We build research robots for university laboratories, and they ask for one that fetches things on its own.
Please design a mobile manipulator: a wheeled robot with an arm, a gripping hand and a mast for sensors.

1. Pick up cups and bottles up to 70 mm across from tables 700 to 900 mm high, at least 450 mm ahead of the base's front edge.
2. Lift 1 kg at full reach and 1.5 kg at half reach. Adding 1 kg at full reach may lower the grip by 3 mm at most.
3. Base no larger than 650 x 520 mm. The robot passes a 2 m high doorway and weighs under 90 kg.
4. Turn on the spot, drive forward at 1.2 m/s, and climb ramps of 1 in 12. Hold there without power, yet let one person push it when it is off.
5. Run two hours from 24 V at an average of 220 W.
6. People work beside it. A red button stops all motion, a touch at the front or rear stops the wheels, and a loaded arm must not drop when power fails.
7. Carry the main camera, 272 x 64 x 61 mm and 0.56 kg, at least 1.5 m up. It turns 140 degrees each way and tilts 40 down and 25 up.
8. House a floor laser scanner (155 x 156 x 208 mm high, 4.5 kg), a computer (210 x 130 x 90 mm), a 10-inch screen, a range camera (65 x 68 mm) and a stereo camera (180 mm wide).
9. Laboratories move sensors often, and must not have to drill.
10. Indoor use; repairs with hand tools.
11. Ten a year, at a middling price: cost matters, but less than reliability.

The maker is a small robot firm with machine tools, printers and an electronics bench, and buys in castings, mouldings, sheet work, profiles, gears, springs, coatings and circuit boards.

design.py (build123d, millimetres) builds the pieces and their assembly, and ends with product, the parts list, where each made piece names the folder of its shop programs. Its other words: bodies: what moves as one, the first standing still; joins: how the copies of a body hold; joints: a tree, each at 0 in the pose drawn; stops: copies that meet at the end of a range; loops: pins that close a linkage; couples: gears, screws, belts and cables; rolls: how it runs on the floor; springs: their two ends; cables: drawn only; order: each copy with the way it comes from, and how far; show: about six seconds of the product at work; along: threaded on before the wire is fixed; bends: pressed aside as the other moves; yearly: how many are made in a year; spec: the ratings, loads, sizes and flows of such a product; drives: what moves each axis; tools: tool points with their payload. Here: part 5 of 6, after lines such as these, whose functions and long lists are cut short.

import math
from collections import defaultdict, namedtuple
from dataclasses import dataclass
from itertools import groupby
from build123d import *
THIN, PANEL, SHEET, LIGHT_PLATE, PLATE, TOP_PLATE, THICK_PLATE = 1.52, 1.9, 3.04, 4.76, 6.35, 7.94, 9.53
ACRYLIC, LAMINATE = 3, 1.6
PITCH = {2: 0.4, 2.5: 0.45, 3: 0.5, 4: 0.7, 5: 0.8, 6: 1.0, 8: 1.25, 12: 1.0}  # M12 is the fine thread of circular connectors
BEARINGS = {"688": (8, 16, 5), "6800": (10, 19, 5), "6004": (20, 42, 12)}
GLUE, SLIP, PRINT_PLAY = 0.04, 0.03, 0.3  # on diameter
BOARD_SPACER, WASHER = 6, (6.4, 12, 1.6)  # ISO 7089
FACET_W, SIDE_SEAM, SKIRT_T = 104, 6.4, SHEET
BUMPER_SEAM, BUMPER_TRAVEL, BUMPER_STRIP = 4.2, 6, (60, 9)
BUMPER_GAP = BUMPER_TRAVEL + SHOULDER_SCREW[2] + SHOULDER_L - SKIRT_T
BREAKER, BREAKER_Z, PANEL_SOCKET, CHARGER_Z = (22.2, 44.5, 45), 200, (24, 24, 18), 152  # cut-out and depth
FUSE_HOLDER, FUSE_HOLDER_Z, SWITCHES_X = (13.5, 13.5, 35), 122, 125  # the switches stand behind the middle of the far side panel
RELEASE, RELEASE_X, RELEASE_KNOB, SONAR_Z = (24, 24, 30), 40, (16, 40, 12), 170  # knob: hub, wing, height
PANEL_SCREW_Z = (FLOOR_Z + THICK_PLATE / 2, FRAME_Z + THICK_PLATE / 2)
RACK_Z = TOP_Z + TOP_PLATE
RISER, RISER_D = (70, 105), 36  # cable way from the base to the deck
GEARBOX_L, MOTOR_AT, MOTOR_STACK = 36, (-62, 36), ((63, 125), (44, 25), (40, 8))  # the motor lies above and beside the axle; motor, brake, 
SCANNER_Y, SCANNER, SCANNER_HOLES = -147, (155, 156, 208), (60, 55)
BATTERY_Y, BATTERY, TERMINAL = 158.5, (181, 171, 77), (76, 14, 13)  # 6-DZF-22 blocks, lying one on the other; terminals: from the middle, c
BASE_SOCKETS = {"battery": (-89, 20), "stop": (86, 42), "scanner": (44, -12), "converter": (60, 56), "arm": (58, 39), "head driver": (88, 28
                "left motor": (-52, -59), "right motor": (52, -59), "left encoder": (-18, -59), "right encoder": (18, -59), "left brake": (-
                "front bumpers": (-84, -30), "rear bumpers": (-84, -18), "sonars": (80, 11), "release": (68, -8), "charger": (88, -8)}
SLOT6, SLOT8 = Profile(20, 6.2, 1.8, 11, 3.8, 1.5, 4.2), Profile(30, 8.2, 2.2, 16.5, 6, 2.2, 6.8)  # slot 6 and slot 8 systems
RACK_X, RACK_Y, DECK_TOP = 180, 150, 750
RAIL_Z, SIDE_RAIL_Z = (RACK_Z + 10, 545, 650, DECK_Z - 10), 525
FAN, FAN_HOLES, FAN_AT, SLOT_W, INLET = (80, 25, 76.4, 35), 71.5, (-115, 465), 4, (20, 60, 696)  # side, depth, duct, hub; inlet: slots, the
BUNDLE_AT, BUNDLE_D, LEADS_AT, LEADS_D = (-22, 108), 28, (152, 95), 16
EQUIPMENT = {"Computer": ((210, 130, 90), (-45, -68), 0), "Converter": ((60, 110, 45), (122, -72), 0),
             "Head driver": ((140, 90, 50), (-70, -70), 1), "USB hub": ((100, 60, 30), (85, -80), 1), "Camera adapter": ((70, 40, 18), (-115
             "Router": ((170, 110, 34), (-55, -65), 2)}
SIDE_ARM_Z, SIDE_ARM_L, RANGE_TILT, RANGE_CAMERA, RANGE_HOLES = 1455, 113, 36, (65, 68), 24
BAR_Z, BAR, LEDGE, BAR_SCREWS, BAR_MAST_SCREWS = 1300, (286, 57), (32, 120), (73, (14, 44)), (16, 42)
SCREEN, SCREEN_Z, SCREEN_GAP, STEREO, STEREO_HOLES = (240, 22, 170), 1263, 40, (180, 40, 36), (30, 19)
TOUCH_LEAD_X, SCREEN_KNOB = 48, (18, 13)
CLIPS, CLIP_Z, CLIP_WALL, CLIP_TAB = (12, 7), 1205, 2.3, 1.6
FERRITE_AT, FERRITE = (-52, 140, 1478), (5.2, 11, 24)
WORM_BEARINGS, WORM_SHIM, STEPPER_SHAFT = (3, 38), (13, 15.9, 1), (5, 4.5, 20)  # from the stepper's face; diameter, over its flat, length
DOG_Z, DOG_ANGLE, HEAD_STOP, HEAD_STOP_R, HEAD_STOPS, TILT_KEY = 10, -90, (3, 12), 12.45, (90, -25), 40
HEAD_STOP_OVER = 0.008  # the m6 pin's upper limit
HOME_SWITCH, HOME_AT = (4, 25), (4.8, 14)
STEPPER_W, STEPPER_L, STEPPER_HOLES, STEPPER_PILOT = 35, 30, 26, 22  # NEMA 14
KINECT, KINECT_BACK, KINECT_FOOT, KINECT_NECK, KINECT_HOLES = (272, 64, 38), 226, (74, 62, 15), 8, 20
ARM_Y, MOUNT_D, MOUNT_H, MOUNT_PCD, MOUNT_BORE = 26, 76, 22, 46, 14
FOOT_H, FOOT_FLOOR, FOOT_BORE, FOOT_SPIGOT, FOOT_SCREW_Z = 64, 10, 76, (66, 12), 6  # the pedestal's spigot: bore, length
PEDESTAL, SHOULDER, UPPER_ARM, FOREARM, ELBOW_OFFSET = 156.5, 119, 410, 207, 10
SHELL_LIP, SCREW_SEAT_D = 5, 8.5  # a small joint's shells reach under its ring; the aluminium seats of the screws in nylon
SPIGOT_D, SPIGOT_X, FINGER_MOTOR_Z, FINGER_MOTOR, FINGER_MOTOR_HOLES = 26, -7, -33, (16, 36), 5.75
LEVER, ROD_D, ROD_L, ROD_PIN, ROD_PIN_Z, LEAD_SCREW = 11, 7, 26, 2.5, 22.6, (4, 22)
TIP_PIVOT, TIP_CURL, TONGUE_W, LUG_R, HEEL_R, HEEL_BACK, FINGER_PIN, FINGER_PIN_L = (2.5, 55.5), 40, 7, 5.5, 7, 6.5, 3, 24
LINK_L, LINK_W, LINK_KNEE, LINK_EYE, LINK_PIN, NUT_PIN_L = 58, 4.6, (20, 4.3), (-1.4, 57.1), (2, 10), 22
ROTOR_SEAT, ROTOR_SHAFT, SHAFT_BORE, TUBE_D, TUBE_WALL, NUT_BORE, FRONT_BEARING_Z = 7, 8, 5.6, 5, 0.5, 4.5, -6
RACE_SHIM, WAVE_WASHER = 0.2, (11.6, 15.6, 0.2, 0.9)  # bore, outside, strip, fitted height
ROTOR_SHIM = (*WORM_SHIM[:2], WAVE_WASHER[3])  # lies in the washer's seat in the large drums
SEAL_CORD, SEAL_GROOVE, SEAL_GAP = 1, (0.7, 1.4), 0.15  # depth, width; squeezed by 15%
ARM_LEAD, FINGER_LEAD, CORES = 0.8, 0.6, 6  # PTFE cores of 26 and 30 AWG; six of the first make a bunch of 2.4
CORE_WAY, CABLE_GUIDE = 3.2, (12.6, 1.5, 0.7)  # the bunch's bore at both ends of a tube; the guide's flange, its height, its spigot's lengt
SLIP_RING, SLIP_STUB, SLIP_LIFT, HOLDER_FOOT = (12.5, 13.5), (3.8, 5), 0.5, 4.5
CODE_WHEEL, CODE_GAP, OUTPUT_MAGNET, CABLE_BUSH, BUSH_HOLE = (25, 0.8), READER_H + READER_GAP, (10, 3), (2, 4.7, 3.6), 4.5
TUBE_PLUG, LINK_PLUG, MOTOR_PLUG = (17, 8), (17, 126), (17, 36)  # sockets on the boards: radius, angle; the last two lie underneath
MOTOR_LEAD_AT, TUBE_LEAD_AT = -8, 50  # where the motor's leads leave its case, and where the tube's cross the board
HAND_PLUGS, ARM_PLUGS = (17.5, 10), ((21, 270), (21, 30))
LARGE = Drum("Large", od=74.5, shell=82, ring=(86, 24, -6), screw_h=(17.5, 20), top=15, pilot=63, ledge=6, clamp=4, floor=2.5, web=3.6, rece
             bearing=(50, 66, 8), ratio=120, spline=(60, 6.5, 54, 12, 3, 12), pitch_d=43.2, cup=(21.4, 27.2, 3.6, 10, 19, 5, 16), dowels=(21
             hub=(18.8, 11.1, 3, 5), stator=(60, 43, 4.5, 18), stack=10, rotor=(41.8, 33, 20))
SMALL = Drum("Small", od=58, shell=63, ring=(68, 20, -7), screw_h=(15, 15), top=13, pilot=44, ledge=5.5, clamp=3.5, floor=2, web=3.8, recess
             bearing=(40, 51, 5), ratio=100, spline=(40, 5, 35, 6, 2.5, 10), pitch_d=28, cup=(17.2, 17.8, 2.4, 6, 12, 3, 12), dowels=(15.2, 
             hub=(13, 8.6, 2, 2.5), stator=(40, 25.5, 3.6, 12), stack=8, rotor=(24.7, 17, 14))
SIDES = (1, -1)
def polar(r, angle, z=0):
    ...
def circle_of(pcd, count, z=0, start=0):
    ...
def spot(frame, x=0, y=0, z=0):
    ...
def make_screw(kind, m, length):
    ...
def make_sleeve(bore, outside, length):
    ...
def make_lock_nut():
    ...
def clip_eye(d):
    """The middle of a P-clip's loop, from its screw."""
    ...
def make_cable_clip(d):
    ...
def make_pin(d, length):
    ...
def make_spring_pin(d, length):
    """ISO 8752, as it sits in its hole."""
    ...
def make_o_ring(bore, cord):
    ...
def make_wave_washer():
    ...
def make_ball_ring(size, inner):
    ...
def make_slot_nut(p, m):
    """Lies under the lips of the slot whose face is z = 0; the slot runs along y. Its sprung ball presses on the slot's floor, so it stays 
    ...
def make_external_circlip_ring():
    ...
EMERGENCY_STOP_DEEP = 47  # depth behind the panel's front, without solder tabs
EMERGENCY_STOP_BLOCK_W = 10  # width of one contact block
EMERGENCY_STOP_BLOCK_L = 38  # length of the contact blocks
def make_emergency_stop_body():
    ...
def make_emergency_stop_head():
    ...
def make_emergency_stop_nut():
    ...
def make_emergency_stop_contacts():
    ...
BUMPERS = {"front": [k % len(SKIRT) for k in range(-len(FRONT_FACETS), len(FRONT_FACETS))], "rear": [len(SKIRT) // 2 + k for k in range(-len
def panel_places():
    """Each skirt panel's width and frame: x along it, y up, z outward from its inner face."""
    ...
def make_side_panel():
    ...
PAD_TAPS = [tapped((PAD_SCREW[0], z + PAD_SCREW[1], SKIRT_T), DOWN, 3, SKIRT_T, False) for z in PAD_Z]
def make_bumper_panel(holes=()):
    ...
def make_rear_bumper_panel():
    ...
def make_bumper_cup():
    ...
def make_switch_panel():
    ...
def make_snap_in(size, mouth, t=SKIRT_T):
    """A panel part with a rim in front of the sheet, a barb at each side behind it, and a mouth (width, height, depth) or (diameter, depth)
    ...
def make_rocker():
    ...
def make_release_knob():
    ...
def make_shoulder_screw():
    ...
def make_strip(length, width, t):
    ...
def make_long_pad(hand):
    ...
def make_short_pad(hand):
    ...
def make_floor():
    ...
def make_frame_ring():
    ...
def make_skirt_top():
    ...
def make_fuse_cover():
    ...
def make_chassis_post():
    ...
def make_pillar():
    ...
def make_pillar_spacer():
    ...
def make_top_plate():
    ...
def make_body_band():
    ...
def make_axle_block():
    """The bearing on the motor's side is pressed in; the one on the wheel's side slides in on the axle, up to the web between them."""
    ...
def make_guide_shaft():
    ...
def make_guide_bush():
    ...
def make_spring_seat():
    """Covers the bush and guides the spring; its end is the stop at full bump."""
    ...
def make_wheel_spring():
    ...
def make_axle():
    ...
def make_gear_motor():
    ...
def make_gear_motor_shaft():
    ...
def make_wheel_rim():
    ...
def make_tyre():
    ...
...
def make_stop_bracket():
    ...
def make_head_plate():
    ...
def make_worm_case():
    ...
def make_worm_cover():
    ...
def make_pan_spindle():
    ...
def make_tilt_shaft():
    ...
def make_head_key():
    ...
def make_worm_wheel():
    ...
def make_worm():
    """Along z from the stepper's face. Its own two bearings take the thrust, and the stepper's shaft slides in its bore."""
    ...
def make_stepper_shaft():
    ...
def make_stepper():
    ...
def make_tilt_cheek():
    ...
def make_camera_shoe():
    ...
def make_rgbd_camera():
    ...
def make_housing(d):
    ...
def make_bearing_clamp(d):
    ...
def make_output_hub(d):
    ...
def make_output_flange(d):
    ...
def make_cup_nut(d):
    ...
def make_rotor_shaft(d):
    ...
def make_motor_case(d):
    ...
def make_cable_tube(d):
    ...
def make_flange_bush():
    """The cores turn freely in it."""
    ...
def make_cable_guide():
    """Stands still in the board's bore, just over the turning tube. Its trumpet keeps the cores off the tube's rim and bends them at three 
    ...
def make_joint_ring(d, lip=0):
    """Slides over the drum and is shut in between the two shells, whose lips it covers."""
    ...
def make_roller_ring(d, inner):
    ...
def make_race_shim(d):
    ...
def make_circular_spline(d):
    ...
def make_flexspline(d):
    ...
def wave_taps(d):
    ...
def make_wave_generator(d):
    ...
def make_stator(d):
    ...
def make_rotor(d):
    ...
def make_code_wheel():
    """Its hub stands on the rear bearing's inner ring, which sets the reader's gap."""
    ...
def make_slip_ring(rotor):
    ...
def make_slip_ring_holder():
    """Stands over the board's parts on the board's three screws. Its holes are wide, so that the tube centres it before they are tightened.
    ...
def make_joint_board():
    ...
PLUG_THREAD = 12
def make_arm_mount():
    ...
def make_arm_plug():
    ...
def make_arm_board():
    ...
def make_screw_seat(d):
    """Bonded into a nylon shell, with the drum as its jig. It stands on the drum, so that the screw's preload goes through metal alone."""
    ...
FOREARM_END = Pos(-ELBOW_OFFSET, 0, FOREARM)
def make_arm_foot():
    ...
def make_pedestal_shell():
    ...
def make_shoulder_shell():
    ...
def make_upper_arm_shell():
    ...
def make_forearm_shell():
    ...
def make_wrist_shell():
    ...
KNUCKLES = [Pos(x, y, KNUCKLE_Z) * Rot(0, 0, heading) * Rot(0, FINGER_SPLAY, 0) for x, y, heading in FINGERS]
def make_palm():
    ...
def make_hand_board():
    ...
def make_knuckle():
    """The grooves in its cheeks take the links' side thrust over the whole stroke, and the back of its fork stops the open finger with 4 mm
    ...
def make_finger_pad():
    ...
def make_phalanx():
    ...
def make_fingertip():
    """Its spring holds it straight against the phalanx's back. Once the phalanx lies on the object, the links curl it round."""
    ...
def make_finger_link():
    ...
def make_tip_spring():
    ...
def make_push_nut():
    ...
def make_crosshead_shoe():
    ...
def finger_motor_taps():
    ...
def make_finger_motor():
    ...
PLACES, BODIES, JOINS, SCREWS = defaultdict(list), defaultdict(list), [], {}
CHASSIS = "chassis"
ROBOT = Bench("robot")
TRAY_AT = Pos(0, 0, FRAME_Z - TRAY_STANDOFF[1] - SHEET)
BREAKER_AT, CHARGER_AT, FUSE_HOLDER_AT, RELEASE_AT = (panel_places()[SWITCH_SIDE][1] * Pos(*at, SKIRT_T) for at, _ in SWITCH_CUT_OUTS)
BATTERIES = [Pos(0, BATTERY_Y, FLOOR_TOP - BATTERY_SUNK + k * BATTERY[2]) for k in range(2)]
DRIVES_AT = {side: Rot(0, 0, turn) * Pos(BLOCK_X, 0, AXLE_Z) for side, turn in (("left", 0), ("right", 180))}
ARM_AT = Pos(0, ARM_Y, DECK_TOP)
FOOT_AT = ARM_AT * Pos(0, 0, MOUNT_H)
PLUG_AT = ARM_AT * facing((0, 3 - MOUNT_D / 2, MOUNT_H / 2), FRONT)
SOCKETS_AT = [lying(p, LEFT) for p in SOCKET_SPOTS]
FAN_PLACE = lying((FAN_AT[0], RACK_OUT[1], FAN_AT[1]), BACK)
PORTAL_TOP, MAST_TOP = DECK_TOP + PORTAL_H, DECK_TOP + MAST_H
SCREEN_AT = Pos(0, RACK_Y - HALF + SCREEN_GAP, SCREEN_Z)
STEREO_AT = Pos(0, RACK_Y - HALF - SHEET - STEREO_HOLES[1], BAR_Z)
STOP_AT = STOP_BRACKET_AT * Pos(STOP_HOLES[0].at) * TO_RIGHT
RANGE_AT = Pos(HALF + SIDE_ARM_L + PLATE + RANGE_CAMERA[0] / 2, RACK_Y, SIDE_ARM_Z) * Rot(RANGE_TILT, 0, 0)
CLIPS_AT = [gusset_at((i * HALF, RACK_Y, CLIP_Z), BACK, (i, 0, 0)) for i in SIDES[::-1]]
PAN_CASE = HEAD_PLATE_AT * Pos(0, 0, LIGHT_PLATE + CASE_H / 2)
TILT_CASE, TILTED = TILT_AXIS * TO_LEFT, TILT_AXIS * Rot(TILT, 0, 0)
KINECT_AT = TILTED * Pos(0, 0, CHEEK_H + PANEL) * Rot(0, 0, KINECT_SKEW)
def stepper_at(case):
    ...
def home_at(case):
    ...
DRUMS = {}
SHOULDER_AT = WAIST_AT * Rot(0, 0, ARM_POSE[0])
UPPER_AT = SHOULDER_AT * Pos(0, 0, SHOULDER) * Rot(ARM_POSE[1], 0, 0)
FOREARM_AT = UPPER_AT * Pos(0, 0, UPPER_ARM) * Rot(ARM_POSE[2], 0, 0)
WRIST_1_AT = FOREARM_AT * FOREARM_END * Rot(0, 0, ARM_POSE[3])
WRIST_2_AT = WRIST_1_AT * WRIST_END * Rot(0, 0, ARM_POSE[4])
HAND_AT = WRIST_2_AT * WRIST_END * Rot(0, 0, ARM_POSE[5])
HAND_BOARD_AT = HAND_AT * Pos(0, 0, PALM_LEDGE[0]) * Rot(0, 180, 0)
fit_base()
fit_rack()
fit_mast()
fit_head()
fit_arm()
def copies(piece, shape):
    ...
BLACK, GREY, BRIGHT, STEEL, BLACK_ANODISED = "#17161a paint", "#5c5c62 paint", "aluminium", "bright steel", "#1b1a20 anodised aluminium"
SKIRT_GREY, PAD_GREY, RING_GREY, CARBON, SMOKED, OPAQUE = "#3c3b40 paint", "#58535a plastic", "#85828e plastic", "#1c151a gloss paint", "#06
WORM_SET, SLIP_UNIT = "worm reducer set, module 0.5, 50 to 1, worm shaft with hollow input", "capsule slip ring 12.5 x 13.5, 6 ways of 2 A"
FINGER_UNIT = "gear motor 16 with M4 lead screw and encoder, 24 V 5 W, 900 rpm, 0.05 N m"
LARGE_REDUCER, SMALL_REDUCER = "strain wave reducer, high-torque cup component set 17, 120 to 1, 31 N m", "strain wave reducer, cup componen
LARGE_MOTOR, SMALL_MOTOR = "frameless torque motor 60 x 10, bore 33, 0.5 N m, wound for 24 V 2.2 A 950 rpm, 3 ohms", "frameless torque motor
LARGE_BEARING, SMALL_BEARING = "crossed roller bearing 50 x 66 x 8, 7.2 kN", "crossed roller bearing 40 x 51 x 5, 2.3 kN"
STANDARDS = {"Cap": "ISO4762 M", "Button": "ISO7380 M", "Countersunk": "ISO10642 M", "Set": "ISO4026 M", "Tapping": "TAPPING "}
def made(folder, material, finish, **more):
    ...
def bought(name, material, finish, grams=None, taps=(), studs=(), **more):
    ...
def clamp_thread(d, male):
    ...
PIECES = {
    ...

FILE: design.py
    "Arm mount": made("arm_mount", "aluminium 6061-T6", BLACK_ANODISED),
    "Arm plug": bought("circular connector, M12 x 1, 4 poles, 24 V 8 A", "nylon", "black plastic", 25, threads=[{"male": True, "d": PLUG_THREAD, "pitch": PITCH[PLUG_THREAD], "from": [0, 0, -8], "to": [0, 0, 0]}]),
    "Arm foot": made("arm_foot", "aluminium 6061-T6", BRIGHT),
    "Arm board": made("arm_board", "FR4", "green"),
    "Pedestal shell": made("pedestal_shell", "aluminium 6061-T6", CARBON),
    "Shoulder shell": made("shoulder_shell", "aluminium A356", CARBON),
    "Upper arm shell": made("upper_arm_shell", "aluminium A356", CARBON),
    "Forearm shell": made("forearm_shell", "PA12", CARBON),
    "Wrist shell": made("wrist_shell", "PA12", CARBON),
    "Palm": made("palm", "PA12", CARBON),
    "Large screw seat": made("large_screw_seat", "aluminium 6061-T6", BLACK_ANODISED),
    "Small screw seat": made("small_screw_seat", "aluminium 6061-T6", BLACK_ANODISED),
    "Large housing": made("large_housing", "aluminium 6061-T6", BRIGHT, threads=[clamp_thread(LARGE, False)]),
    "Large bearing clamp": made("large_bearing_clamp", "aluminium 6061-T6", BRIGHT, threads=[clamp_thread(LARGE, True)]),
    "Large output hub": made("large_output_hub", "aluminium 7075-T6", BRIGHT),
    "Large output flange": made("large_output_flange", "aluminium 6061-T6", BRIGHT),
    "Large cup nut": made("large_cup_nut", "steel C45", STEEL),
    "Large rotor shaft": made("large_rotor_shaft", "steel C45", STEEL),
    "Large motor case": made("large_motor_case", "aluminium 6061-T6", BRIGHT),
    "Large cable tube": made("large_cable_tube", "stainless steel 304", STEEL),
    "Large joint ring": made("large_joint_ring", "PA12", RING_GREY),
    "Large circular spline": bought(LARGE_REDUCER, "cast iron", "grey steel", 75),
    "Large flexspline": bought(LARGE_REDUCER, "alloy steel", STEEL, 30),
    "Large wave generator": bought(LARGE_REDUCER, "bearing steel", STEEL, 45, wave_taps(LARGE)),
    "Large motor stator": bought(LARGE_MOTOR, "steel", "copper", 140),
    "Large motor rotor": bought(LARGE_MOTOR, "steel", "nickel", 52),
    "Large roller bearing outer ring": bought(LARGE_BEARING, "bearing steel", STEEL, 45),
    "Large roller bearing inner ring": bought(LARGE_BEARING, "bearing steel", STEEL, 35),
    "Large race shim": bought(f"shim ring {LARGE.bearing[0]} x {2 * LARGE.collar} x {RACE_SHIM}, from a set in steps of 0.02", "steel", STEEL),
    "Large output seal": {"bought": f"ORING {LARGE.seal}x{SEAL_CORD}"},
    "Large cup dowel": bought("slotted spring pin ISO 8752 3 x 12, heavy duty, 6.32 kN", "spring steel", "oiled spring steel", 0.39, flexible=True),
    "Small housing": made("small_housing", "aluminium 6061-T6", BRIGHT, threads=[clamp_thread(SMALL, False)]),
    "Small bearing clamp": made("small_bearing_clamp", "aluminium 6061-T6", BRIGHT, threads=[clamp_thread(SMALL, True)]),
    "Small output hub": made("small_output_hub", "aluminium 7075-T6", BRIGHT),
    "Small output flange": made("small_output_flange", "aluminium 6061-T6", BRIGHT),
    "Small cup nut": made("small_cup_nut", "steel C45", STEEL),
    "Small rotor shaft": made("small_rotor_shaft", "steel C45", STEEL),
    "Small motor case": made("small_motor_case", "aluminium 6061-T6", BRIGHT),
    "Small cable tube": made("small_cable_tube", "stainless steel 304", STEEL),
    "Small joint ring": made("small_joint_ring", "PA12", RING_GREY),
    "Small circular spline": bought(SMALL_REDUCER, "cast iron", "grey steel", 25),
    "Small flexspline": bought(SMALL_REDUCER, "alloy steel", STEEL, 10),
    "Small wave generator": bought(SMALL_REDUCER, "bearing steel", STEEL, 15, wave_taps(SMALL)),
    "Small motor stator": bought(SMALL_MOTOR, "steel", "copper", 60),
    "Small motor rotor": bought(SMALL_MOTOR, "steel", "nickel", 22),
    "Small roller bearing outer ring": bought(SMALL_BEARING, "bearing steel", STEEL, 13),
    "Small roller bearing inner ring": bought(SMALL_BEARING, "bearing steel", STEEL, 10),
    "Small race shim": bought(f"shim ring {SMALL.bearing[0]} x {2 * SMALL.collar} x {RACE_SHIM}, from a set in steps of 0.02", "steel", STEEL),
    "Small output seal": {"bought": f"ORING {SMALL.seal}x{SEAL_CORD}"},
    "Small cup dowel": bought("slotted spring pin ISO 8752 2 x 10, heavy duty, 2.82 kN", "spring steel", "oiled spring steel", 0.15, flexible=True),
    "Rotor bearing outer ring": {"bought": "BEARING 688"},
    "Rotor bearing inner ring": {"bought": "BEARING 688"},
    "Rotor spacer": bought("spacer ring 8 x 10.4 x 1", "steel", STEEL),
    "Rotor shim": bought("shim ring 13 x 15.9 x 0.9, from a set of 0.6 to 1.2 in steps of 0.02", "steel", STEEL),
    "Wave washer": bought("wave spring washer 15.6 x 11.6 x 0.2, 27 N", "spring steel", "oiled spring steel", 0.1, flexible=True),
    "Code wheel": bought("reflective code wheel 25 x 8 with hub, 500 lines", "stainless steel", "chrome", 3),
    "Cable bush": bought("silicone cable bush 2 x 4.7 x 3.6", "silicone", "black rubber", 0.06),
    "Flange bush": bought("PTFE cable bush 3.2 x 4.55 x 3.6, with rounded mouths", "PTFE", "white plastic", 0.06),
    "Cable guide": made("cable_guide", "PA12", "white plastic"),
    "Output magnet ring": bought("encoder ring magnet 10 x 5 x 3, diametral", "neodymium", "nickel", 1.3),
    "Joint board": made("joint_board", "FR4", "green"),
    "Slip ring stator": bought(SLIP_UNIT, "brass", "black plastic", 5),
    "Slip ring rotor": bought(SLIP_UNIT, "brass", "brass", 3),
    "Slip ring holder": made("slip_ring_holder", "PA12", "white plastic"),
    "Hand board": made("hand_board", "FR4", "green"),
    "Knuckle": made("knuckle", "PA12", RING_GREY),
    "Phalanx": made("phalanx", "PA12", RING_GREY),
    "Fingertip": made("fingertip", "PA12", RING_GREY),
    "Finger pad": made("finger_pad", "rubber NBR", "grey rubber"),
    "Tip spring": made("tip_spring", "stainless steel 304", STEEL),
    "Push nut": made("push_nut", "brass C360", "brass"),
    "Finger motor": bought(FINGER_UNIT, "steel", STEEL, 30, finger_motor_taps()),
    "Finger lead screw": bought(FINGER_UNIT, "steel", STEEL, 3, threads=[{"male": True, "d": LEAD_SCREW[0], "pitch": PITCH[LEAD_SCREW[0]], "from": [0, 0, 9], "to": [0, 0, LEAD_SCREW[1] + 7.9]}]),
    "Nut pin": bought("hardened dowel pin ISO 8734 2.5 m6 x 22", "hardened steel", STEEL, 0.85),
    "Crosshead shoe": made("crosshead_shoe", "brass C360", "brass"),
    "Finger link": made("finger_link", "stainless steel 304", STEEL),
    "Link pin": {"bought": "ISO2338 2x10"},
    "Finger pin": bought("slotted spring pin ISO 8752 3 x 24, heavy duty, 6.32 kN", "spring steel", "oiled spring steel", 0.8, flexible=True),
    **{name: {"bought": f"{STANDARDS[kind]}{m}x{length}", "finish": "blackened steel"} for name, (kind, m, length) in SCREWS.items()},
}


# ================================================================ cables
# Supply rails
#   24 V battery: two 12 V blocks in series, 22 Ah at the 2-hour rate, which is 2.4 hours at 220 W (electronics 150, arm 48, driving 22). They feed the base board
#     through the main switch (a 35 A breaker): 20 A rated, 32 A peak. Its branches have blade fuses: drives (30 A); logic, sonars, stop circuit and brakes (2 A);
#     and, behind a relay that drops out under 21 V, converter (10 A) and scanner (2 A)
#   The charger (4 A) comes through its own fuse to the batteries' side of the main switch, so it charges them with the robot off and dead;
#     its plug earths the socket's third pole, which keeps the drives off
#   24 V drives, behind two monostable 30 A relays in series: wheel motors (2 x 5 A, 10 A peak, limited by their bridges); arm (2 A, held to 3.5 A
#     by its controller; fuse 5 A); head driver (1.5 A; fuse 2 A), which runs both steppers and homes them on their switches at each start
#   Stop circuit: each of the button's two contacts feeds one relay's coil, and the first also the wheels' spring brakes (2 x 0.25 A). The board reads
#     both contacts and both relays' outputs; it closes them only after a reset at the screen, and after it has charged the drives' capacitors through 10 ohms
#   Base board inputs: the wheel encoders, a gyro, the brake release's switch, the four rear sonars on the RS-485 bus, and the front and the rear bumper strips,
#     each on a loop with an end resistor; a push or a break halts the wheels. The board holds reversing to 0.3 m/s, from which the brakes stop in 30 mm
#   12 V, 12.5 A from the converter: computer, router, screen, fan, hub, range camera, and the RGB-D camera by its adapter; the stereo camera runs from USB
#   In the arm, 24 V and an RS-485 pair run from the arm board (fuse 4 A) from board to board and through each drum's tube to the hand board. At J2 and J3
#     they twist freely in the tube; the other joints have slip rings. Each supply core is doubled from end to end: six cores, six ways and six poles, 1.75 A each at most.
#     Each joint board drives its motor (2.5 A peak) and reads the rotor's code wheel and the output's magnet. The hand board drives the finger motors and reads
#     their encoders and currents.
#     The drums have no brakes: three 35 A transistors on each joint board short the windings (5.8 A at most) unless the controller frees them and the rail
#     stands over 19.4 V, which the motor's own voltage never reaches. The loaded arm then sinks at about 6 degrees a second
#   The arm's leads are single cores, bunched in the tubes. Their crimped contacts go into the plugs after threading,
#     and each has a loop that lets it be plugged in with the drum or board outside its shell
CABLES = []


def cable(d, *way, body=CHASSIS, bend=None, finish="black rubber"):
    """A cable along a row of corners, each a point or (body, point), which are rounded to the bend's radius."""
    way = [p if len(p) == 2 else (body, p) for p in way]
    points = [Vector(*p) for _, p in way]
    runs = [b - a for a, b in zip(points, points[1:])]
    room = [run.length / (2 if 0 < k < len(runs) - 1 else 1.1) for k, run in enumerate(runs)]
    stops = [(way[0][0], points[0], runs[0])]
    for k, (a, b) in enumerate(zip(runs, runs[1:]), 1):
        back = min((bend or 5 * d) * math.tan(math.radians(a.get_angle(b)) / 2), room[k - 1], room[k])
        stops += [(way[k][0], points[k] - a.normalized() * back, a), (way[k][0], points[k] + b.normalized() * back, b)]
    stops.append((way[-1][0], points[-1], runs[-1]))
    stops = [s for s, after in zip(stops, stops[1:] + [None]) if not after or (after[1] - s[1]).length > 0.3]
    CABLES.append({"d": d, "finish": finish, "through": [[on, [round(v, 2) for v in p], [round(v, 4) for v in run.normalized()]] for on, p, run in stops]})


def bunch(d, count, *way, body=CHASSIS):
    """Single cores that run side by side round a row of corners."""
    way = [p if len(p) == 2 else (body, p) for p in way]
    points = [Vector(*p) for _, p in way]
    runs = [(b - a).normalized() for a, b in zip(points, points[1:])]
    for x, y, _ in circle_of(1.02 * d / math.sin(math.pi / count), count):
        off, core = Plane((0, 0, 0), z_dir=runs[0]).from_local_coords((x, y)), []
        for (on, _), p, before, after in zip(way, points, runs[:1] + runs, runs + runs[-1:]):
            mitre = (before + after).normalized()
            core.append((on, tuple(p + off - before * (off.dot(mitre) / before.dot(mitre)))))
            off -= mitre * 2 * off.dot(mitre)
        cable(d, *core, bend=3.5 * d)


def lanes(at, pcd, count):
    """Places for cables side by side in a hole."""
    return iter([(at[0] + x, at[1] + y) for x, y, _ in circle_of(pcd, count)])


def port(name, along, up, lane):
    """From a lane to a socket in the back of a unit in the rack."""
    (_, width, _), (x, y), level = EQUIPMENT[name]
    z = (RAIL_Z[level] + SLOT6.w / 2 + SHEET if level else RACK_Z) + up
    return [(*lane, z), (x + along, y + width / 2 + 35, z), (x + along, y + width / 2, z)]

def wire_base():
    top, riser = spot(TRAY_AT, z=SHEET + BOARD_SPACER + LAMINATE + 7)[2], lanes(RISER, 25, 10)

    def socket(name, z=246, aside=0):
        x, y = BASE_SOCKETS[name]
        return [(x + aside, y, top), (x + aside, y, z)]

    def rising(name):
        lane = next(riser)
        return socket(name, 236) + [(*lane, 242)], lane

    def behind(at, depth, aside=0, up=0):
        return [spot(at, aside, up, -depth - 14), spot(at, aside, up, -depth)]

    # the upper battery lies turned over, so that the link between the two is short
    plus, link_out, minus, link_in = ([spot(at, i * TERMINAL[0], BATTERY[1] / 2 + out, BATTERY[2] / 2) for out in (-2, 12)] for at in BATTERIES for i in SIDES)
    cable(4, *link_out, *link_in[::-1])
    cable(4, *minus, (100, 252, 200), (100, 205, 222), (99, 150, 252), (20, 76, 252), (-93, 60, 252), *socket("battery", 252, -3.6)[::-1])
    cable(4, *plus, (112, 252, 135), (130, 200, 188), *behind(BREAKER_AT, BREAKER[2], 4, -12), finish="red plastic")
    cable(4, *socket("battery", 246, 3.6), (-60, 70, 246), (60, 70, 246), (99, 95, 238), (100, 125, 215), (122, 170, 215), *behind(BREAKER_AT, BREAKER[2], 0, 15), finish="red plastic")
    cable(2.5, *behind(CHARGER_AT, PANEL_SOCKET[2], 0, -6)[::-1], *behind(FUSE_HOLDER_AT, FUSE_HOLDER[2], 0, 20)[:1], *behind(FUSE_HOLDER_AT, FUSE_HOLDER[2], 0, 3), bend=8, finish="red plastic")
    cable(2.5, *behind(FUSE_HOLDER_AT, FUSE_HOLDER[2], 0, -3)[::-1], (138, 172, 150), *behind(BREAKER_AT, BREAKER[2], -2, -12), bend=8, finish="red plastic")
    cable(4, *socket("charger", 252), (99, 30, 255), (100, 72, 240), (100, 82, 214), (116, 135, CHARGER_Z + 20), *behind(CHARGER_AT, PANEL_SOCKET[2], -6, 5))

    def strip_lead(k, row, end):
        at, z = panel_places()[k][1], PANEL_SCREW_Z[row]
        return [spot(at, 25 * end, z + SIDES[row] * (BUMPER_STRIP[1] / 2 + up), -inward) for up, inward in ((0, BUMPER_GAP / 2), (9, BUMPER_GAP / 2), (9, 22))]

    for facets in BUMPERS.values():
        chain = [(k, 0, 1) for k in facets] + [(k, 1, -1) for k in facets[::-1]]
        for a, (k, row, way) in zip(chain, chain[1:]):
            cable(2, *strip_lead(*a), *strip_lead(k, row, -way)[::-1], bend=6)
    for row, (z, aside) in enumerate(((246, -2.5), (252, 2.5))):  # out, and back to the end resistor
        cable(2.5, *strip_lead(BUMPERS["front"][0], row, -1), (-115, -105, z - 35), (-92, -85, z - 30), (-90, -60, z), *socket("front bumpers", z, aside)[::-1], bend=9)
        cable(2.5, *strip_lead(BUMPERS["rear"][0], row, -1), (128, 215, z - 28), (108, 204 + aside, z - 31), (86, 204 + aside, z - 5), (-78 + aside, 130, z + 4), *socket("rear bumpers", z + 4, aside)[::-1], bend=9)

    def sonar_lead(k, aside):
        number = len(BUMPERS["front"]) + BUMPERS["rear"].index(k) + 1
        at = panel_places()[k][1] * Pos(0, SONAR_Z, SKIRT_T)
        return [(f"bumper {number}", spot(at, aside, up, 6 - PANEL_SOCKET[2])) for up in (PANEL_SOCKET[1] / 2, 38)]

    for k in BUMPERS["rear"][:-1]:
        cable(3, *sonar_lead(k, 5), *sonar_lead(k + 1, -5)[::-1], bend=10)
    cable(3, *sonar_lead(BUMPERS["rear"][0], -5), (120, 215, 212), (106, 196, 214), (92, 204, 243), (92, 120, 246), *socket("sonars", 246)[::-1], bend=10)

    def brake_cable(side, up):
        """To the release lever on the brake's upper rear side."""
        d, length = MOTOR_STACK[1]
        x = -GEARBOX_L - MOTOR_STACK[0][1] - length / 2
        return [(f"{side} drive", spot(DRIVES_AT[side], x, MOTOR_AT[1] + reach * up[0], reach * up[1] - MOTOR_AT[0])) for reach in (d / 2 + 14, d / 2)]

    cable(4, *behind(RELEASE_AT, RELEASE[2], -6)[::-1], (116, 84, 186), (118, 0, 184), *brake_cable("right", (-0.6, 0.8)), bend=30)
    cable(4, *behind(RELEASE_AT, RELEASE[2], 6)[::-1], (112, 92, 191), (90, 67, 191), (-45, 67, 191), *brake_cable("left", (0.6, 0.8)), bend=30)
    cable(2.5, *behind(RELEASE_AT, RELEASE[2], 0, 8)[::-1], (108, 76, 222), (94, 70, 228), (74, 30, 240), *socket("release", 240)[::-1], bend=9)
    for i, (side, at) in zip(SIDES, DRIVES_AT.items()):  # each motor's tail lies on the far side, and its leads rise past the tray's corner with slack for the wheel's travel
        tail = -GEARBOX_L - sum(length for _, length in MOTOR_STACK)
        for k, (d, name) in enumerate(((3, "brake"), (5, "motor"), (3, "encoder"))):
            lane, z = i * (42 + 7 * k), 240 + 6 * k
            start = [(f"{side} drive", spot(at, tail - out, MOTOR_AT[1] + 6 * (k - 1), 15 + out - MOTOR_AT[0])) for out in (0, 18)]
            cable(d, *start, (-i * 113, lane, 210), (-i * 93, lane, z), *socket(f"{side} {name}", z)[::-1], bend=3 * d)
    back = SCANNER_Y + SCANNER[1] / 2
    cable(4, *socket("scanner"), (8, -40, 246), (8, back, 246))
    lane = next(riser)
    cable(5, (-8, back, 240), (-8, -30, 240), (lane[0], 60, 240), (*lane, 248), *port("Computer", 40, 30, lane))
    for d, name, unit, along, up in ((6, "converter", "Converter", -15, 30), (4.5, "computer", "Computer", 10, 42), (4.5, "head driver", "Head driver", 50, 25)):
        way, lane = rising(name)
        cable(d, *way, *port(unit, along, up, lane))
    cable(5, port("Converter", 18, 12, RISER)[2], (140, 50, RACK_Z + 12), (-135, 50, RACK_Z + 12), port("Computer", -90, 12, RISER)[2])
    for d, start, end in ((4, ("Converter", 0, 38), ("USB hub", 35, 20)), (4, ("Converter", 18, 38), ("Router", 40, 22)), (4.5, ("Computer", -20, 66), ("USB hub", 20, 20))):
        lane = next(riser)
        cable(d, *port(*start, lane)[::-1], *port(*end, lane))
    cable(5, *port("Computer", -50, 78, RISER)[::-1], *port("Router", 0, 22, RISER))
    cable(4, port("USB hub", -40, 10, RISER)[2], (45, 0, 568), (-5, 0, 568), port("Head driver", 65, 10, RISER)[2], bend=12)
    x, y, z = spot(FAN_PLACE, -FAN[0] / 2, -30, -12)
    cable(3, port("Converter", 6, 8, RISER)[2], (128, 60, RACK_Z + 8), (30, 70, RACK_Z + 8), (x + 40, 140, RACK_Z + 30), (x + 20, y, z), (x, y, z))
    (length, _, _), (middle, _), _ = EQUIPMENT["USB hub"]
    for at, lane in zip(SOCKETS_AT, (-70, -90)):
        x, y, z = spot(at, z=-PANEL_SOCKET[2])
        cable(3, (x, y, z), (x + 8, y, z), (x + 8, y, 625), (16, lane, 625), (16, lane, 575), (middle - length / 2, lane, 575), bend=9)
    return rising


def wire_mast(rising):
    bundle, leads = lanes(BUNDLE_AT, 18, 8), lanes(LEADS_AT, 9, 4)

    def down_to(unit, along, up):
        """From above the portal, down the front of the mast and through the deck."""
        x, y = lane = next(bundle)
        return [(x - 26, y + 4, PORTAL_TOP + 55), (x - 3, y + 4, DECK_TOP + 200), (x, y, DECK_TOP + 40), *port(unit, along, up, lane)]

    def clipped(side, pcd, count):
        """Places side by side in one of the mast's cable clips."""
        eye = spot(CLIPS_AT[side], *clip_eye(CLIPS[side]))
        return iter([[(x, y, CLIP_Z + 22), (x, y, CLIP_Z - 22)] for x, y in lanes(eye, pcd, count)])

    def bight(down, up, back, y):
        """Slack for the pan's whole range, which hangs behind the sensor bar"""
        return [(down, y, BAR_Z + 5), (down, y, CLIP_Z - 15), (up, y, CLIP_Z - 15), (up, y, BAR_Z - 12), (back + 8, y, BAR_Z - 12)]

    wide, narrow = clipped(0, 6.8, 4), clipped(1, 3.5, 2)
    edge, middle = SCREEN_Z - SCREEN[2] / 2, spot(SCREEN_AT, y=SCREEN[1] / 2)[1]
    cable(7, (-60, middle, edge), (-60, middle, edge - 45), *down_to("Computer", -70, 54))
    cable(5, (-88, middle, edge), (-88, middle, edge - 45), *down_to("Converter", -15, 14))
    x, y, z = spot(STEREO_AT, -38, STEREO[1] / 2 - 4, STEREO[2] / 2)
    cable(4.5, (x, y, z), (x, 160, z), (x, 160, BAR_Z - 30), *next(wide), *down_to("USB hub", -25, 20))
    cable(5, ("tilt", spot(KINECT_AT, 3 - KINECT_FOOT[0] / 2, 0, 6)), ("tilt", spot(KINECT_AT, -75, 0, 6)), ("pan", (-110, 140, 1625)), (FERRITE_AT[0] + 6, FERRITE_AT[1], 1565),
          (*FERRITE_AT[:2], 1530), (*FERRITE_AT[:2], 1420), (-56, 152, BAR_Z + 60), *bight(-100, -56, -30, 168), *next(wide), *down_to("Camera adapter", 20, 12), bend=40)
    lane = next(bundle)
    cable(3.5, *port("Camera adapter", 0, 13, lane)[::-1], *port("Converter", 0, 22, lane), bend=11)
    (_, width, _), (x, y), _ = EQUIPMENT["Camera adapter"]
    (length, _, _), (hub, _), _ = EQUIPMENT["USB hub"]
    cable(4, (x + 25, y - width / 2, 564), (x + 25, 25, 564), (15, 25, 595), (15, -58, 582), (hub - length / 2, -58, 582), bend=12)
    cable(4, ("pan", spot(stepper_at(TILT_CASE), 0, STEPPER_W / 2, -24)), ("pan", spot(stepper_at(TILT_CASE), 0, 62, -24)), ("pan", (-40, 125, 1618)), ("pan", (-95, 135, 1640)),
          (-47, 152, 1570), (-24, 146, 1480), (-24, 146, BAR_Z), *next(wide), *down_to("Head driver", -20, 25), bend=30)
    x, y, z = spot(stepper_at(PAN_CASE), z=-STEPPER_L)
    cable(4, (x, y, z), (x, y + 28, z), (-34, y + 28, z - 25), (-22, 158, 1480), *next(wide), *down_to("Head driver", -45, 25))
    # each home switch's lead joins its stepper's
    cable(2, *[spot(home_at(PAN_CASE), z=HOME_SWITCH[1] + out) for out in (0, 26)], (x, y + 14, z))
    cable(2, *[spot(home_at(TILT_CASE), z=HOME_SWITCH[1] + out) for out in (0, 9)], *[spot(stepper_at(TILT_CASE), x, y, -24) for x, y in ((22.3, 24), (0, 32))], body="pan", bend=6)

    way, lane = rising("stop")
    (x, y, z), hole = spot(STOP_AT, EMERGENCY_STOP_BLOCK_W / 2, 6 - EMERGENCY_STOP_BLOCK_L / 2, 8 - EMERGENCY_STOP_DEEP), next(bundle)
    cable(4, *way, (*lane, 490), (*hole, 490), (*hole, z + 35), (x, y, z + 35), (x, y, z))
    for k, (along, loop, end) in enumerate(((-14, (120, 178, 930), ("USB hub", 5, 10)), (4, (122, 178, 850), ("Converter", 18, 24)))):
        x, y = lane = next(leads)
        cable(3.5, spot(RANGE_AT, along, RANGE_CAMERA[1] / 2 + 17, -8), spot(RANGE_AT, along, 78 - 6 * k, -8), (105 + 8 * k, 195, 1485), (36 + 6 * k, 176, 1385), (24 + 6 * k, 156, BAR_Z + 40),
              *next(narrow), (34 + 4 * k, 164, edge - 25), (50, 178 + 4 * k, PORTAL_TOP + 50), (70, 180 + 4 * k, 985), loop, (195 - 12 * k, 112, 845 - 35 * k), (x + 12, y + 2, DECK_TOP + 35), (x, y, DECK_TOP + 12), *port(*end, lane), bend=40)
    x, y = lane = next(leads)  # the screen's touch lead
    cable(3.5, (TOUCH_LEAD_X, middle, edge), (TOUCH_LEAD_X, middle, edge - 30), (58, 186, PORTAL_TOP + 50), (74, 188, 985), (124, 182, 850), (x + 8, y + 6, DECK_TOP + 40), (x, y, DECK_TOP + 12), *port("USB hub", 42, 10, lane), bend=40)
    way, lane = rising("arm")
    hole, coil = next(leads), [(130, 20, 757), (80, -45, 762), (45, -5, 795), (85, 45, 772), (110, -20, 754), (60, -88, 754)]
    cable(4.5, *way, (*lane, 505), (*hole, 505), (*hole, DECK_TOP + 45), *coil, spot(PLUG_AT, z=78), spot(PLUG_AT, z=42), bend=30, finish="white plastic")


def wire_arm():
    def tube(joint, beyond=6):
        """From the tube's top to a corner beyond the drum's flange."""
        d, _, out, _, _ = DRUMS[joint]
        return [spot(out, z=d.tube_top - SLIP_STUB[1]), spot(out, z=d.web_low - beyond)]

    def socket(joint, plug, *onward):
        """From one of a joint board's sockets, and on by corners (radius, angle, height over the board)."""
        d, at, *_ = DRUMS[joint]
        (r, angle), z = plug, 1.3 if plug is TUBE_PLUG else -LAMINATE - 1.4
        return [spot(at, *polar(out, turn, d.board_top + up)) for out, turn, up in ((r + 3, angle, z), (r + 8.5, angle, z), *onward)]

    def along(frame, *points):
        return [spot(frame, *p) for p in points]

    def loop(frame, r, start, turn, low, high):
        """A service loop round the frame's z."""
        count = abs(turn) // 45
        return [spot(frame, *polar(r, start + turn * k / count, low + (high - low) * k / count)) for k in range(count + 1)]

    def lead(*way, body=CHASSIS):
        bunch(ARM_LEAD, CORES, *way, body=body)

    board, hand, lifted = FOOT_AT * Pos(0, 0, FOOT_FLOOR + BOARD_SPACER + LAMINATE), HAND_BOARD_AT, (25.5, LINK_PLUG[1], 10)
    inlet, (r, angle) = [spot(board, *polar(*ARM_PLUGS[0], z)) for z in (6, 35)], ARM_PLUGS[1]
    cable(3, spot(PLUG_AT, z=-8), spot(ARM_AT, z=MOUNT_H / 2), spot(board, z=35), *inlet[::-1], bend=10)
    lead(*along(board, polar(r + 3, angle, 1.3), polar(r + 9, angle, 1.3), polar(r + 9, angle, 25)), *loop(board, 25, 45, 180, 42, 66), *socket("J1", LINK_PLUG, lifted)[::-1])
    lead(tube("J1")[0], *along(SHOULDER_AT, (0, 0, 38), (-29, 0, 64), (-30.5, 0, SHOULDER)), tube("J2")[0], body="shoulder")
    for joint, body in (("J2", "shoulder"), ("J3", "forearm")):
        over = CABLE_GUIDE[1] + 1.6 * ARM_LEAD
        way = (25.5, (TUBE_PLUG[1] + TUBE_LEAD_AT) / 2, 0.6), (25.5, TUBE_LEAD_AT, 1), (19, TUBE_LEAD_AT, 1.6), (9, TUBE_LEAD_AT, over), (0, 0, over)
        lead(*socket(joint, TUBE_PLUG, *way), (body, tube(joint)[0]), body="upper arm")
    waves = [(37, 17 * (-1) ** k, z) for k, z in enumerate(range(70, UPPER_ARM - 60, 30))]
    lead(*socket("J2", LINK_PLUG, (30, 150, -4)), *along(UPPER_AT, *waves), *socket("J3", LINK_PLUG, (29, 90, -4), (29, 55, -4), (30, 20, -4))[::-1], body="upper arm")
    lead(tube("J3")[0], *along(FOREARM_AT, (-30.5, 0, 0), (-28, 0, 60)), *loop(FOREARM_AT * FOREARM_END * Pos(-3, 0, 0), 17, 180, 405, -100, -72), *socket("J4", LINK_PLUG, lifted)[::-1], body="forearm")
    for joint, onward, body, at in (("J4", "J5", "wrist 1", WRIST_1_AT), ("J5", "J6", "wrist 2", WRIST_2_AT)):
        lead(*tube(joint), *loop(at, 24, 180, -225, 24, 22), *socket(onward, LINK_PLUG, (25.5, 96, -3), (26, 70, -3))[::-1], body=body)
    lead(*tube("J6"), *loop(HAND_AT, 24, 90, 135, 23, 28), *along(hand, (0, -HAND_PLUGS[0] - 8, LAMINATE + 1.3), (0, -HAND_PLUGS[0] - 3, LAMINATE + 1.3)), body="hand")
    for k, (x, y, _) in zip((KNUCKLES[2], *KNUCKLES[:2]), circle_of(2 * HAND_PLUGS[1], 3)):  # each makes nearly a turn in the palm, so that the board is plugged in outside
        tail, start = [spot(HAND_AT * k, -LEVER, 0, FINGER_MOTOR_Z - FINGER_MOTOR[1] - z) for z in (0, 4)], math.degrees(math.atan2(y, -x))
        bunch(FINGER_LEAD, CORES, *tail, *loop(HAND_AT, 17, start + 40, 280, 50, 43.5), *along(hand, (x, y, -9.5), (x, y, -4)), body="hand")
    for joint, (d, at, _, body, _) in DRUMS.items():
        (r, angle), z = MOTOR_PLUG, d.board_z - 1.2
        way = [(d.lead_r, MOTOR_LEAD_AT, d.ceiling - 0.6), (d.lead_r, MOTOR_LEAD_AT, z), (r + 9.5, angle - 22, z), (r + 9.5, angle, z), (r + 3, angle, z)]
        bunch(ARM_LEAD, 3, *[spot(at, *polar(*p)) for p in way], body=body)
        if joint not in ("J2", "J3"):
            top = SLIP_LIFT + SLIP_RING[1]
            lead(*socket(joint, TUBE_PLUG, (24, 40, 5), (20, 95, 8), (12, 135, top + 4), (0, 0, top + 4.5), (0, 0, top)), body=body)


wire_mast(wire_base())
wire_arm()

if __name__ == "__main__":
    assembly = Compound(children=[
        *copies("Floor", make_floor()),  # Floor
        *copies("Axle block", make_axle_block()),  # Axle block
        *copies("Axle bearing outer ring", make_ball_ring("6004", False)),  # Axle bearing outer ring
        *copies("Axle bearing inner ring", make_ball_ring("6004", True)),  # Axle bearing inner ring
        *copies("Axle", make_axle()),  # Axle
        *copies("Axle circlip", make_external_circlip_ring()),  # Axle circlip
        *copies("Gear motor", make_gear_motor()),  # Gear motor
        *copies("Gear motor shaft", make_gear_motor_shaft()),  # Gear motor shaft
        *copies("Guide shaft", make_guide_shaft()),  # Guide shaft
        *copies("Guide bush", make_guide_bush()),  # Guide bush
        *copies("Spring seat", make_spring_seat()),  # Spring seat
        *copies("Wheel spring", make_wheel_spring()),  # Wheel spring
        *copies("Wheel rim", make_wheel_rim()),  # Wheel rim
        *copies("Tyre", make_tyre()),  # Tyre
        *copies("Castor plate", make_castor_plate()),  # Castor plate
        *copies("Castor fork", make_castor_fork()),  # Castor fork
        *copies("Castor wheel", make_castor_wheel()),  # Castor wheel
        *copies("Tray standoff", make_standoff()),  # Tray standoff
        *copies("Board tray", make_board_tray()),  # Board tray
        *copies("Spacer M3", make_sleeve(3.2, 6, BOARD_SPACER)),  # Spacer M3
        *copies("Spacer M2", make_sleeve(2.2, 4, BOARD_SPACER)),  # Spacer M2
        *copies("Base board", make_base_board()),  # Base board
        *copies("Laser scanner", make_laser_scanner()),  # Laser scanner
        *copies("Battery", make_battery()),  # Battery
        *copies("Battery tray", make_battery_tray()),  # Battery tray
        *copies("Battery foam", make_battery_foam()),  # Battery foam
        *copies("Pull tab", make_pull_tab()),  # Pull tab
        *copies("Battery strap", make_battery_strap()),  # Battery strap
        *copies("Battery stop", make_battery_stop()),  # Battery stop
        *copies("Frame ring", make_frame_ring()),  # Frame ring
        *copies("Chassis post", make_chassis_post()),  # Chassis post
        *copies("Pillar spacer", make_pillar_spacer()),  # Pillar spacer
        *copies("Skirt top", make_skirt_top()),  # Skirt top
        *copies("Fuse cover", make_fuse_cover()),  # Fuse cover
        *copies("Pillar", make_pillar()),  # Pillar
        *copies("Rear bumper panel", make_rear_bumper_panel()),  # Rear bumper panel
        *copies("Sonar", make_snap_in(PANEL_SOCKET, (16, 1.5))),  # Sonar
        *copies("Bumper panel", make_bumper_panel()),  # Bumper panel
        *copies("Padded bumper panel", make_bumper_panel(PAD_TAPS)),  # Padded bumper panel
        *copies("Bumper cup", make_bumper_cup()),  # Bumper cup
        *copies("Side panel", make_side_panel()),  # Side panel
        *copies("Switch panel", make_switch_panel()),  # Switch panel
        *copies("Main switch", make_snap_in(BREAKER, (16.2, 25, 7))),  # Main switch
        *copies("Main switch rocker", make_rocker()),  # Main switch rocker
        *copies("Brake release", make_snap_in(RELEASE, (RELEASE_KNOB[0], RELEASE_KNOB[2] + 2.1))),  # Brake release
        *copies("Brake release knob", make_release_knob()),  # Brake release knob
        *copies("Charging socket", make_snap_in(PANEL_SOCKET, (16, 8, 10))),  # Charging socket
        *copies("Charging fuse holder", make_snap_in(FUSE_HOLDER, (8, 1.2, 1.5))),  # Charging fuse holder
        *copies("Bumper strip", make_strip(*BUMPER_STRIP, BUMPER_GAP)),  # Bumper strip
        *copies("Shoulder screw", make_shoulder_screw()),  # Shoulder screw
        *copies("Long pad", make_long_pad(1)),  # Long pad
        *copies("Mirrored long pad", make_long_pad(-1)),  # Mirrored long pad
        *copies("Short pad", make_short_pad(1)),  # Short pad
        *copies("Mirrored short pad", make_short_pad(-1)),  # Mirrored short pad
        *copies("Top plate", make_top_plate()),  # Top plate
        *copies("Body band", make_body_band()),  # Body band
        *copies("Long rail", make_long_rail()),  # Long rail
        *copies("Side rail", make_side_rail()),  # Side rail
        *copies("Rack post A", make_rack_post_a()),  # Rack post A
        *copies("Rack post B", make_rack_post_b()),  # Rack post B
        *copies("Slot nut M4", make_slot_nut(SLOT6, 4)),  # Slot nut M4
        *copies("Slot nut M6", make_slot_nut(SLOT8, 6)),  # Slot nut M6
        *copies("Computer", make_equipment("Computer")),  # Computer
        *copies("Converter", make_equipment("Converter")),  # Converter
        *copies("Head driver", make_equipment("Head driver")),  # Head driver
        *copies("USB hub", make_equipment("USB hub")),  # USB hub
        *copies("Camera adapter", make_equipment("Camera adapter")),  # Camera adapter
        *copies("Router", make_equipment("Router")),  # Router
        *copies("Socket panel", make_socket_panel()),  # Socket panel
        *copies("Lower shelf", make_lower_shelf()),  # Lower shelf
        *copies("Upper shelf", make_upper_shelf()),  # Upper shelf
        *copies("Deck", make_deck()),  # Deck
        *copies("Bundle grommet", make_grommet(BUNDLE_D)),  # Bundle grommet
        *copies("Lead grommet", make_grommet(LEADS_D)),  # Lead grommet
        *copies("Riser grommet", make_grommet(RISER_D - 4, SHEET)),  # Riser grommet
        *copies("Corner cap", make_corner_cap()),  # Corner cap
        *copies("Front window", make_front_window()),  # Front window
        *copies("Side window", make_side_window()),  # Side window
        *copies("Rear cover", make_rear_cover()),  # Rear cover
        *copies("Side cover", make_side_cover()),  # Side cover
        *copies("Fan", make_fan()),  # Fan
        *copies("Lock nut", make_lock_nut()),  # Lock nut
        *copies("USB socket", make_snap_in(PANEL_SOCKET, (13, 6, 10), PANEL)),  # USB socket
        *copies("Mount washer", make_sleeve(*WASHER)),  # Mount washer
        *copies("Slot nut M5", make_slot_nut(SLOT8, 5)),  # Slot nut M5
        *copies("Wide cable clip", make_cable_clip(CLIPS[0])),  # Wide cable clip
        *copies("Narrow cable clip", make_cable_clip(CLIPS[1])),  # Narrow cable clip
        *copies("Mast", make_mast()),  # Mast
        *copies("Portal post", make_portal_post()),  # Portal post
        *copies("Portal beam", make_portal_beam()),  # Portal beam
        *copies("Head beam", make_head_beam()),  # Head beam
        *copies("Side arm", make_side_arm()),  # Side arm
        *copies("Gusset", make_gusset()),  # Gusset
        *copies("End cap", make_end_cap()),  # End cap
        *copies("Stop bracket", make_stop_bracket()),  # Stop bracket
        *copies("Stop button body", make_emergency_stop_body()),  # Stop button body
        *copies("Stop button head", make_emergency_stop_head()),  # Stop button head
        *copies("Stop button nut", make_emergency_stop_nut()),  # Stop button nut
        *copies("Stop button contacts", make_emergency_stop_contacts()),  # Stop button contacts
        *copies("Sensor bar", make_sensor_bar()),  # Sensor bar
        *copies("Camera ledge", make_camera_ledge()),  # Camera ledge
        *copies("Stereo camera", make_stereo_camera()),  # Stereo camera
        *copies("Screen spacer", make_sleeve(4.3, 10, SCREEN_GAP)),  # Screen spacer
        *copies("Touch screen", make_screen()),  # Touch screen
        *copies("Range camera plate", make_range_camera_plate()),  # Range camera plate
        *copies("Range camera", make_range_camera()),  # Range camera
        *copies("Range camera back", make_range_camera_back()),  # Range camera back
        *copies("Range camera window", make_pin(30, 1.5)),  # Range camera window
        *copies("Head plate", make_head_plate()),  # Head plate
        *copies("Worm case", make_worm_case()),  # Worm case
        *copies("Worm cover", make_worm_cover()),  # Worm cover
        *copies("Head bearing outer ring", make_ball_ring("6800", False)),  # Head bearing outer ring
        *copies("Head bearing inner ring", make_ball_ring("6800", True)),  # Head bearing inner ring
        *copies("Pan spindle", make_pan_spindle()),  # Pan spindle
        *copies("Tilt shaft", make_tilt_shaft()),  # Tilt shaft
        *copies("Head key", make_head_key()),  # Head key
        *copies("Worm wheel", make_worm_wheel()),  # Worm wheel
        *copies("Worm", make_worm()),  # Worm
        *copies("Worm bearing outer ring", make_ball_ring("688", False)),  # Worm bearing outer ring
        *copies("Worm bearing inner ring", make_ball_ring("688", True)),  # Worm bearing inner ring
        *copies("Worm shim", make_sleeve(*WORM_SHIM)),  # Worm shim
        *copies("Stop pin", make_pin(HEAD_STOP[0] + HEAD_STOP_OVER, HEAD_STOP[1])),  # Stop pin
        *copies("Home switch", make_pin(*HOME_SWITCH)),  # Home switch
        *copies("Stepper motor", make_stepper()),  # Stepper motor
        *copies("Stepper shaft", make_stepper_shaft()),  # Stepper shaft
        *copies("Spindle washer", make_sleeve(4.3, 12, 1)),  # Spindle washer
        *copies("Tilt cheek", make_tilt_cheek()),  # Tilt cheek
        *copies("Cheek pin", make_pin(3, 18)),  # Cheek pin
        *copies("Camera shoe", make_camera_shoe()),  # Camera shoe
        *copies("RGBD camera", make_rgbd_camera()),  # RGBD camera
        *copies("Ferrite core", make_sleeve(*FERRITE)),  # Ferrite core
        *copies("Arm mount", make_arm_mount()),  # Arm mount
        *copies("Arm plug", make_arm_plug()),  # Arm plug
        *copies("Arm foot", make_arm_foot()),  # Arm foot
        *copies("Arm board", make_arm_board()),  # Arm board
        *copies("Pedestal shell", make_pedestal_shell()),  # Pedestal shell
        *copies("Shoulder shell", make_shoulder_shell()),  # Shoulder shell
        *copies("Upper arm shell", make_upper_arm_shell()),  # Upper arm shell
        *copies("Forearm shell", make_forearm_shell()),  # Forearm shell
        *copies("Wrist shell", make_wrist_shell()),  # Wrist shell
        *copies("Palm", make_palm()),  # Palm
        *copies("Large screw seat", make_screw_seat(LARGE)),  # Large screw seat
        *copies("Small screw seat", make_screw_seat(SMALL)),  # Small screw seat
        *copies("Large housing", make_housing(LARGE)),  # Large housing
        *copies("Large bearing clamp", make_bearing_clamp(LARGE)),  # Large bearing clamp
        *copies("Large output hub", make_output_hub(LARGE)),  # Large output hub
        *copies("Large output flange", make_output_flange(LARGE)),  # Large output flange
        *copies("Large cup nut", make_cup_nut(LARGE)),  # Large cup nut
        *copies("Large rotor shaft", make_rotor_shaft(LARGE)),  # Large rotor shaft
        *copies("Large motor case", make_motor_case(LARGE)),  # Large motor case
        *copies("Large cable tube", make_cable_tube(LARGE)),  # Large cable tube
        *copies("Large joint ring", make_joint_ring(LARGE)),  # Large joint ring
        *copies("Large circular spline", make_circular_spline(LARGE)),  # Large circular spline
        *copies("Large flexspline", make_flexspline(LARGE)),  # Large flexspline
        *copies("Large wave generator", make_wave_generator(LARGE)),  # Large wave generator
        *copies("Large motor stator", make_stator(LARGE)),  # Large motor stator
        *copies("Large motor rotor", make_rotor(LARGE)),  # Large motor rotor
        *copies("Large roller bearing outer ring", make_roller_ring(LARGE, False)),  # Large roller bearing outer ring
        *copies("Large roller bearing inner ring", make_roller_ring(LARGE, True)),  # Large roller bearing inner ring
        *copies("Large race shim", make_race_shim(LARGE)),  # Large race shim
        *copies("Large output seal", make_o_ring(LARGE.seal, SEAL_CORD)),  # Large output seal
        *copies("Large cup dowel", make_spring_pin(*LARGE.dowels[1:])),  # Large cup dowel
        *copies("Small housing", make_housing(SMALL)),  # Small housing
        *copies("Small bearing clamp", make_bearing_clamp(SMALL)),  # Small bearing clamp
        *copies("Small output hub", make_output_hub(SMALL)),  # Small output hub
        *copies("Small output flange", make_output_flange(SMALL)),  # Small output flange
        *copies("Small cup nut", make_cup_nut(SMALL)),  # Small cup nut
        *copies("Small rotor shaft", make_rotor_shaft(SMALL)),  # Small rotor shaft
        *copies("Small motor case", make_motor_case(SMALL)),  # Small motor case
        *copies("Small cable tube", make_cable_tube(SMALL)),  # Small cable tube
        *copies("Small joint ring", make_joint_ring(SMALL, SHELL_LIP)),  # Small joint ring
        *copies("Small circular spline", make_circular_spline(SMALL)),  # Small circular spline
        *copies("Small flexspline", make_flexspline(SMALL)),  # Small flexspline
        *copies("Small wave generator", make_wave_generator(SMALL)),  # Small wave generator
        *copies("Small motor stator", make_stator(SMALL)),  # Small motor stator
        *copies("Small motor rotor", make_rotor(SMALL)),  # Small motor rotor
        *copies("Small roller bearing outer ring", make_roller_ring(SMALL, False)),  # Small roller bearing outer ring
        *copies("Small roller bearing inner ring", make_roller_ring(SMALL, True)),  # Small roller bearing inner ring
        *copies("Small race shim", make_race_shim(SMALL)),  # Small race shim
        *copies("Small output seal", make_o_ring(SMALL.seal, SEAL_CORD)),  # Small output seal

        *copies("Small cup dowel", make_spring_pin(*SMALL.dowels[1:])),  # Small cup dowel
        *copies("Rotor bearing outer ring", make_ball_ring("688", False)),  # Rotor bearing outer ring
        *copies("Rotor bearing inner ring", make_ball_ring("688", True)),  # Rotor bearing inner ring
        *copies("Rotor spacer", make_sleeve(ROTOR_SHAFT + 0.1, 10.4, -FRONT_BEARING_Z - BEARINGS["688"][2])),  # Rotor spacer
        *copies("Rotor shim", make_sleeve(*ROTOR_SHIM)),  # Rotor shim
        *copies("Wave washer", make_wave_washer()),  # Wave washer
        *copies("Code wheel", make_code_wheel()),  # Code wheel
        *copies("Cable bush", make_sleeve(*CABLE_BUSH)),  # Cable bush
        *copies("Flange bush", make_flange_bush()),  # Flange bush
        *copies("Cable guide", make_cable_guide()),  # Cable guide
        *copies("Output magnet ring", make_sleeve(TUBE_D + GLUE, *OUTPUT_MAGNET)),  # Output magnet ring
        *copies("Joint board", make_joint_board()),  # Joint board
        *copies("Slip ring stator", make_slip_ring(False)),  # Slip ring stator
        *copies("Slip ring rotor", make_slip_ring(True)),  # Slip ring rotor
        *copies("Slip ring holder", make_slip_ring_holder()),  # Slip ring holder
        *copies("Hand board", make_hand_board()),  # Hand board
        *copies("Knuckle", make_knuckle()),  # Knuckle
        *copies("Phalanx", make_phalanx()),  # Phalanx
        *copies("Fingertip", make_fingertip()),  # Fingertip
        *copies("Finger pad", make_finger_pad()),  # Finger pad
        *copies("Tip spring", make_tip_spring()),  # Tip spring
        *copies("Push nut", make_push_nut()),  # Push nut
        *copies("Finger motor", make_finger_motor()),  # Finger motor
        *copies("Finger lead screw", make_pin(LEAD_SCREW[0], LEAD_SCREW[1] + 7.9)),  # Finger lead screw
        *copies("Nut pin", make_pin(ROD_PIN, NUT_PIN_L)),  # Nut pin
        *copies("Crosshead shoe", make_crosshead_shoe()),  # Crosshead shoe
        *copies("Finger link", make_finger_link()),  # Finger link
        *copies("Link pin", make_pin(*LINK_PIN)),  # Link pin
        *copies("Finger pin", make_spring_pin(FINGER_PIN, FINGER_PIN_L)),  # Finger pin
        *copies("Button screw M3x6", make_screw("Button", 3, 6)),  # Button screw M3x6
        *copies("Button screw M3x8", make_screw("Button", 3, 8)),  # Button screw M3x8
        *copies("Button screw M3x12", make_screw("Button", 3, 12)),  # Button screw M3x12
        *copies("Button screw M4x6", make_screw("Button", 4, 6)),  # Button screw M4x6
        *copies("Button screw M4x8", make_screw("Button", 4, 8)),  # Button screw M4x8
        *copies("Button screw M4x10", make_screw("Button", 4, 10)),  # Button screw M4x10
        *copies("Button screw M4x12", make_screw("Button", 4, 12)),  # Button screw M4x12
        *copies("Button screw M4x35", make_screw("Button", 4, 35)),  # Button screw M4x35
        *copies("Button screw M5x8", make_screw("Button", 5, 8)),  # Button screw M5x8
        *copies("Button screw M5x10", make_screw("Button", 5, 10)),  # Button screw M5x10
        *copies("Button screw M6x10", make_screw("Button", 6, 10)),  # Button screw M6x10
        *copies("Button screw M6x12", make_screw("Button", 6, 12)),  # Button screw M6x12
        *copies("Button screw M6x16", make_screw("Button", 6, 16)),  # Button screw M6x16
        *copies("Button screw M6x20", make_screw("Button", 6, 20)),  # Button screw M6x20
        *copies("Cap screw M2x6", make_screw("Cap", 2, 6)),  # Cap screw M2x6
        *copies("Cap screw M2x10", make_screw("Cap", 2, 10)),  # Cap screw M2x10
        *copies("Cap screw M2x16", make_screw("Cap", 2, 16)),  # Cap screw M2x16
        *copies("Cap screw M2.5x8", make_screw("Cap", 2.5, 8)),  # Cap screw M2.5x8
        *copies("Cap screw M2.5x10", make_screw("Cap", 2.5, 10)),  # Cap screw M2.5x10
        *copies("Cap screw M3x5", make_screw("Cap", 3, 5)),  # Cap screw M3x5
        *copies("Cap screw M3x12", make_screw("Cap", 3, 12)),  # Cap screw M3x12
        *copies("Cap screw M3x35", make_screw("Cap", 3, 35)),  # Cap screw M3x35
        *copies("Cap screw M4x50", make_screw("Cap", 4, 50)),  # Cap screw M4x50
        *copies("Cap screw M5x16", make_screw("Cap", 5, 16)),  # Cap screw M5x16
        *copies("Cap screw M5x20", make_screw("Cap", 5, 20)),  # Cap screw M5x20
        *copies("Cap screw M5x25", make_screw("Cap", 5, 25)),  # Cap screw M5x25
        *copies("Cap screw M5x50", make_screw("Cap", 5, 50)),  # Cap screw M5x50
        *copies("Cap screw M6x40", make_screw("Cap", 6, 40)),  # Cap screw M6x40
        *copies("Cap screw M6x45", make_screw("Cap", 6, 45)),  # Cap screw M6x45
        *copies("Countersunk screw M3x8", make_screw("Countersunk", 3, 8)),  # Countersunk screw M3x8
        *copies("Countersunk screw M3x10", make_screw("Countersunk", 3, 10)),  # Countersunk screw M3x10
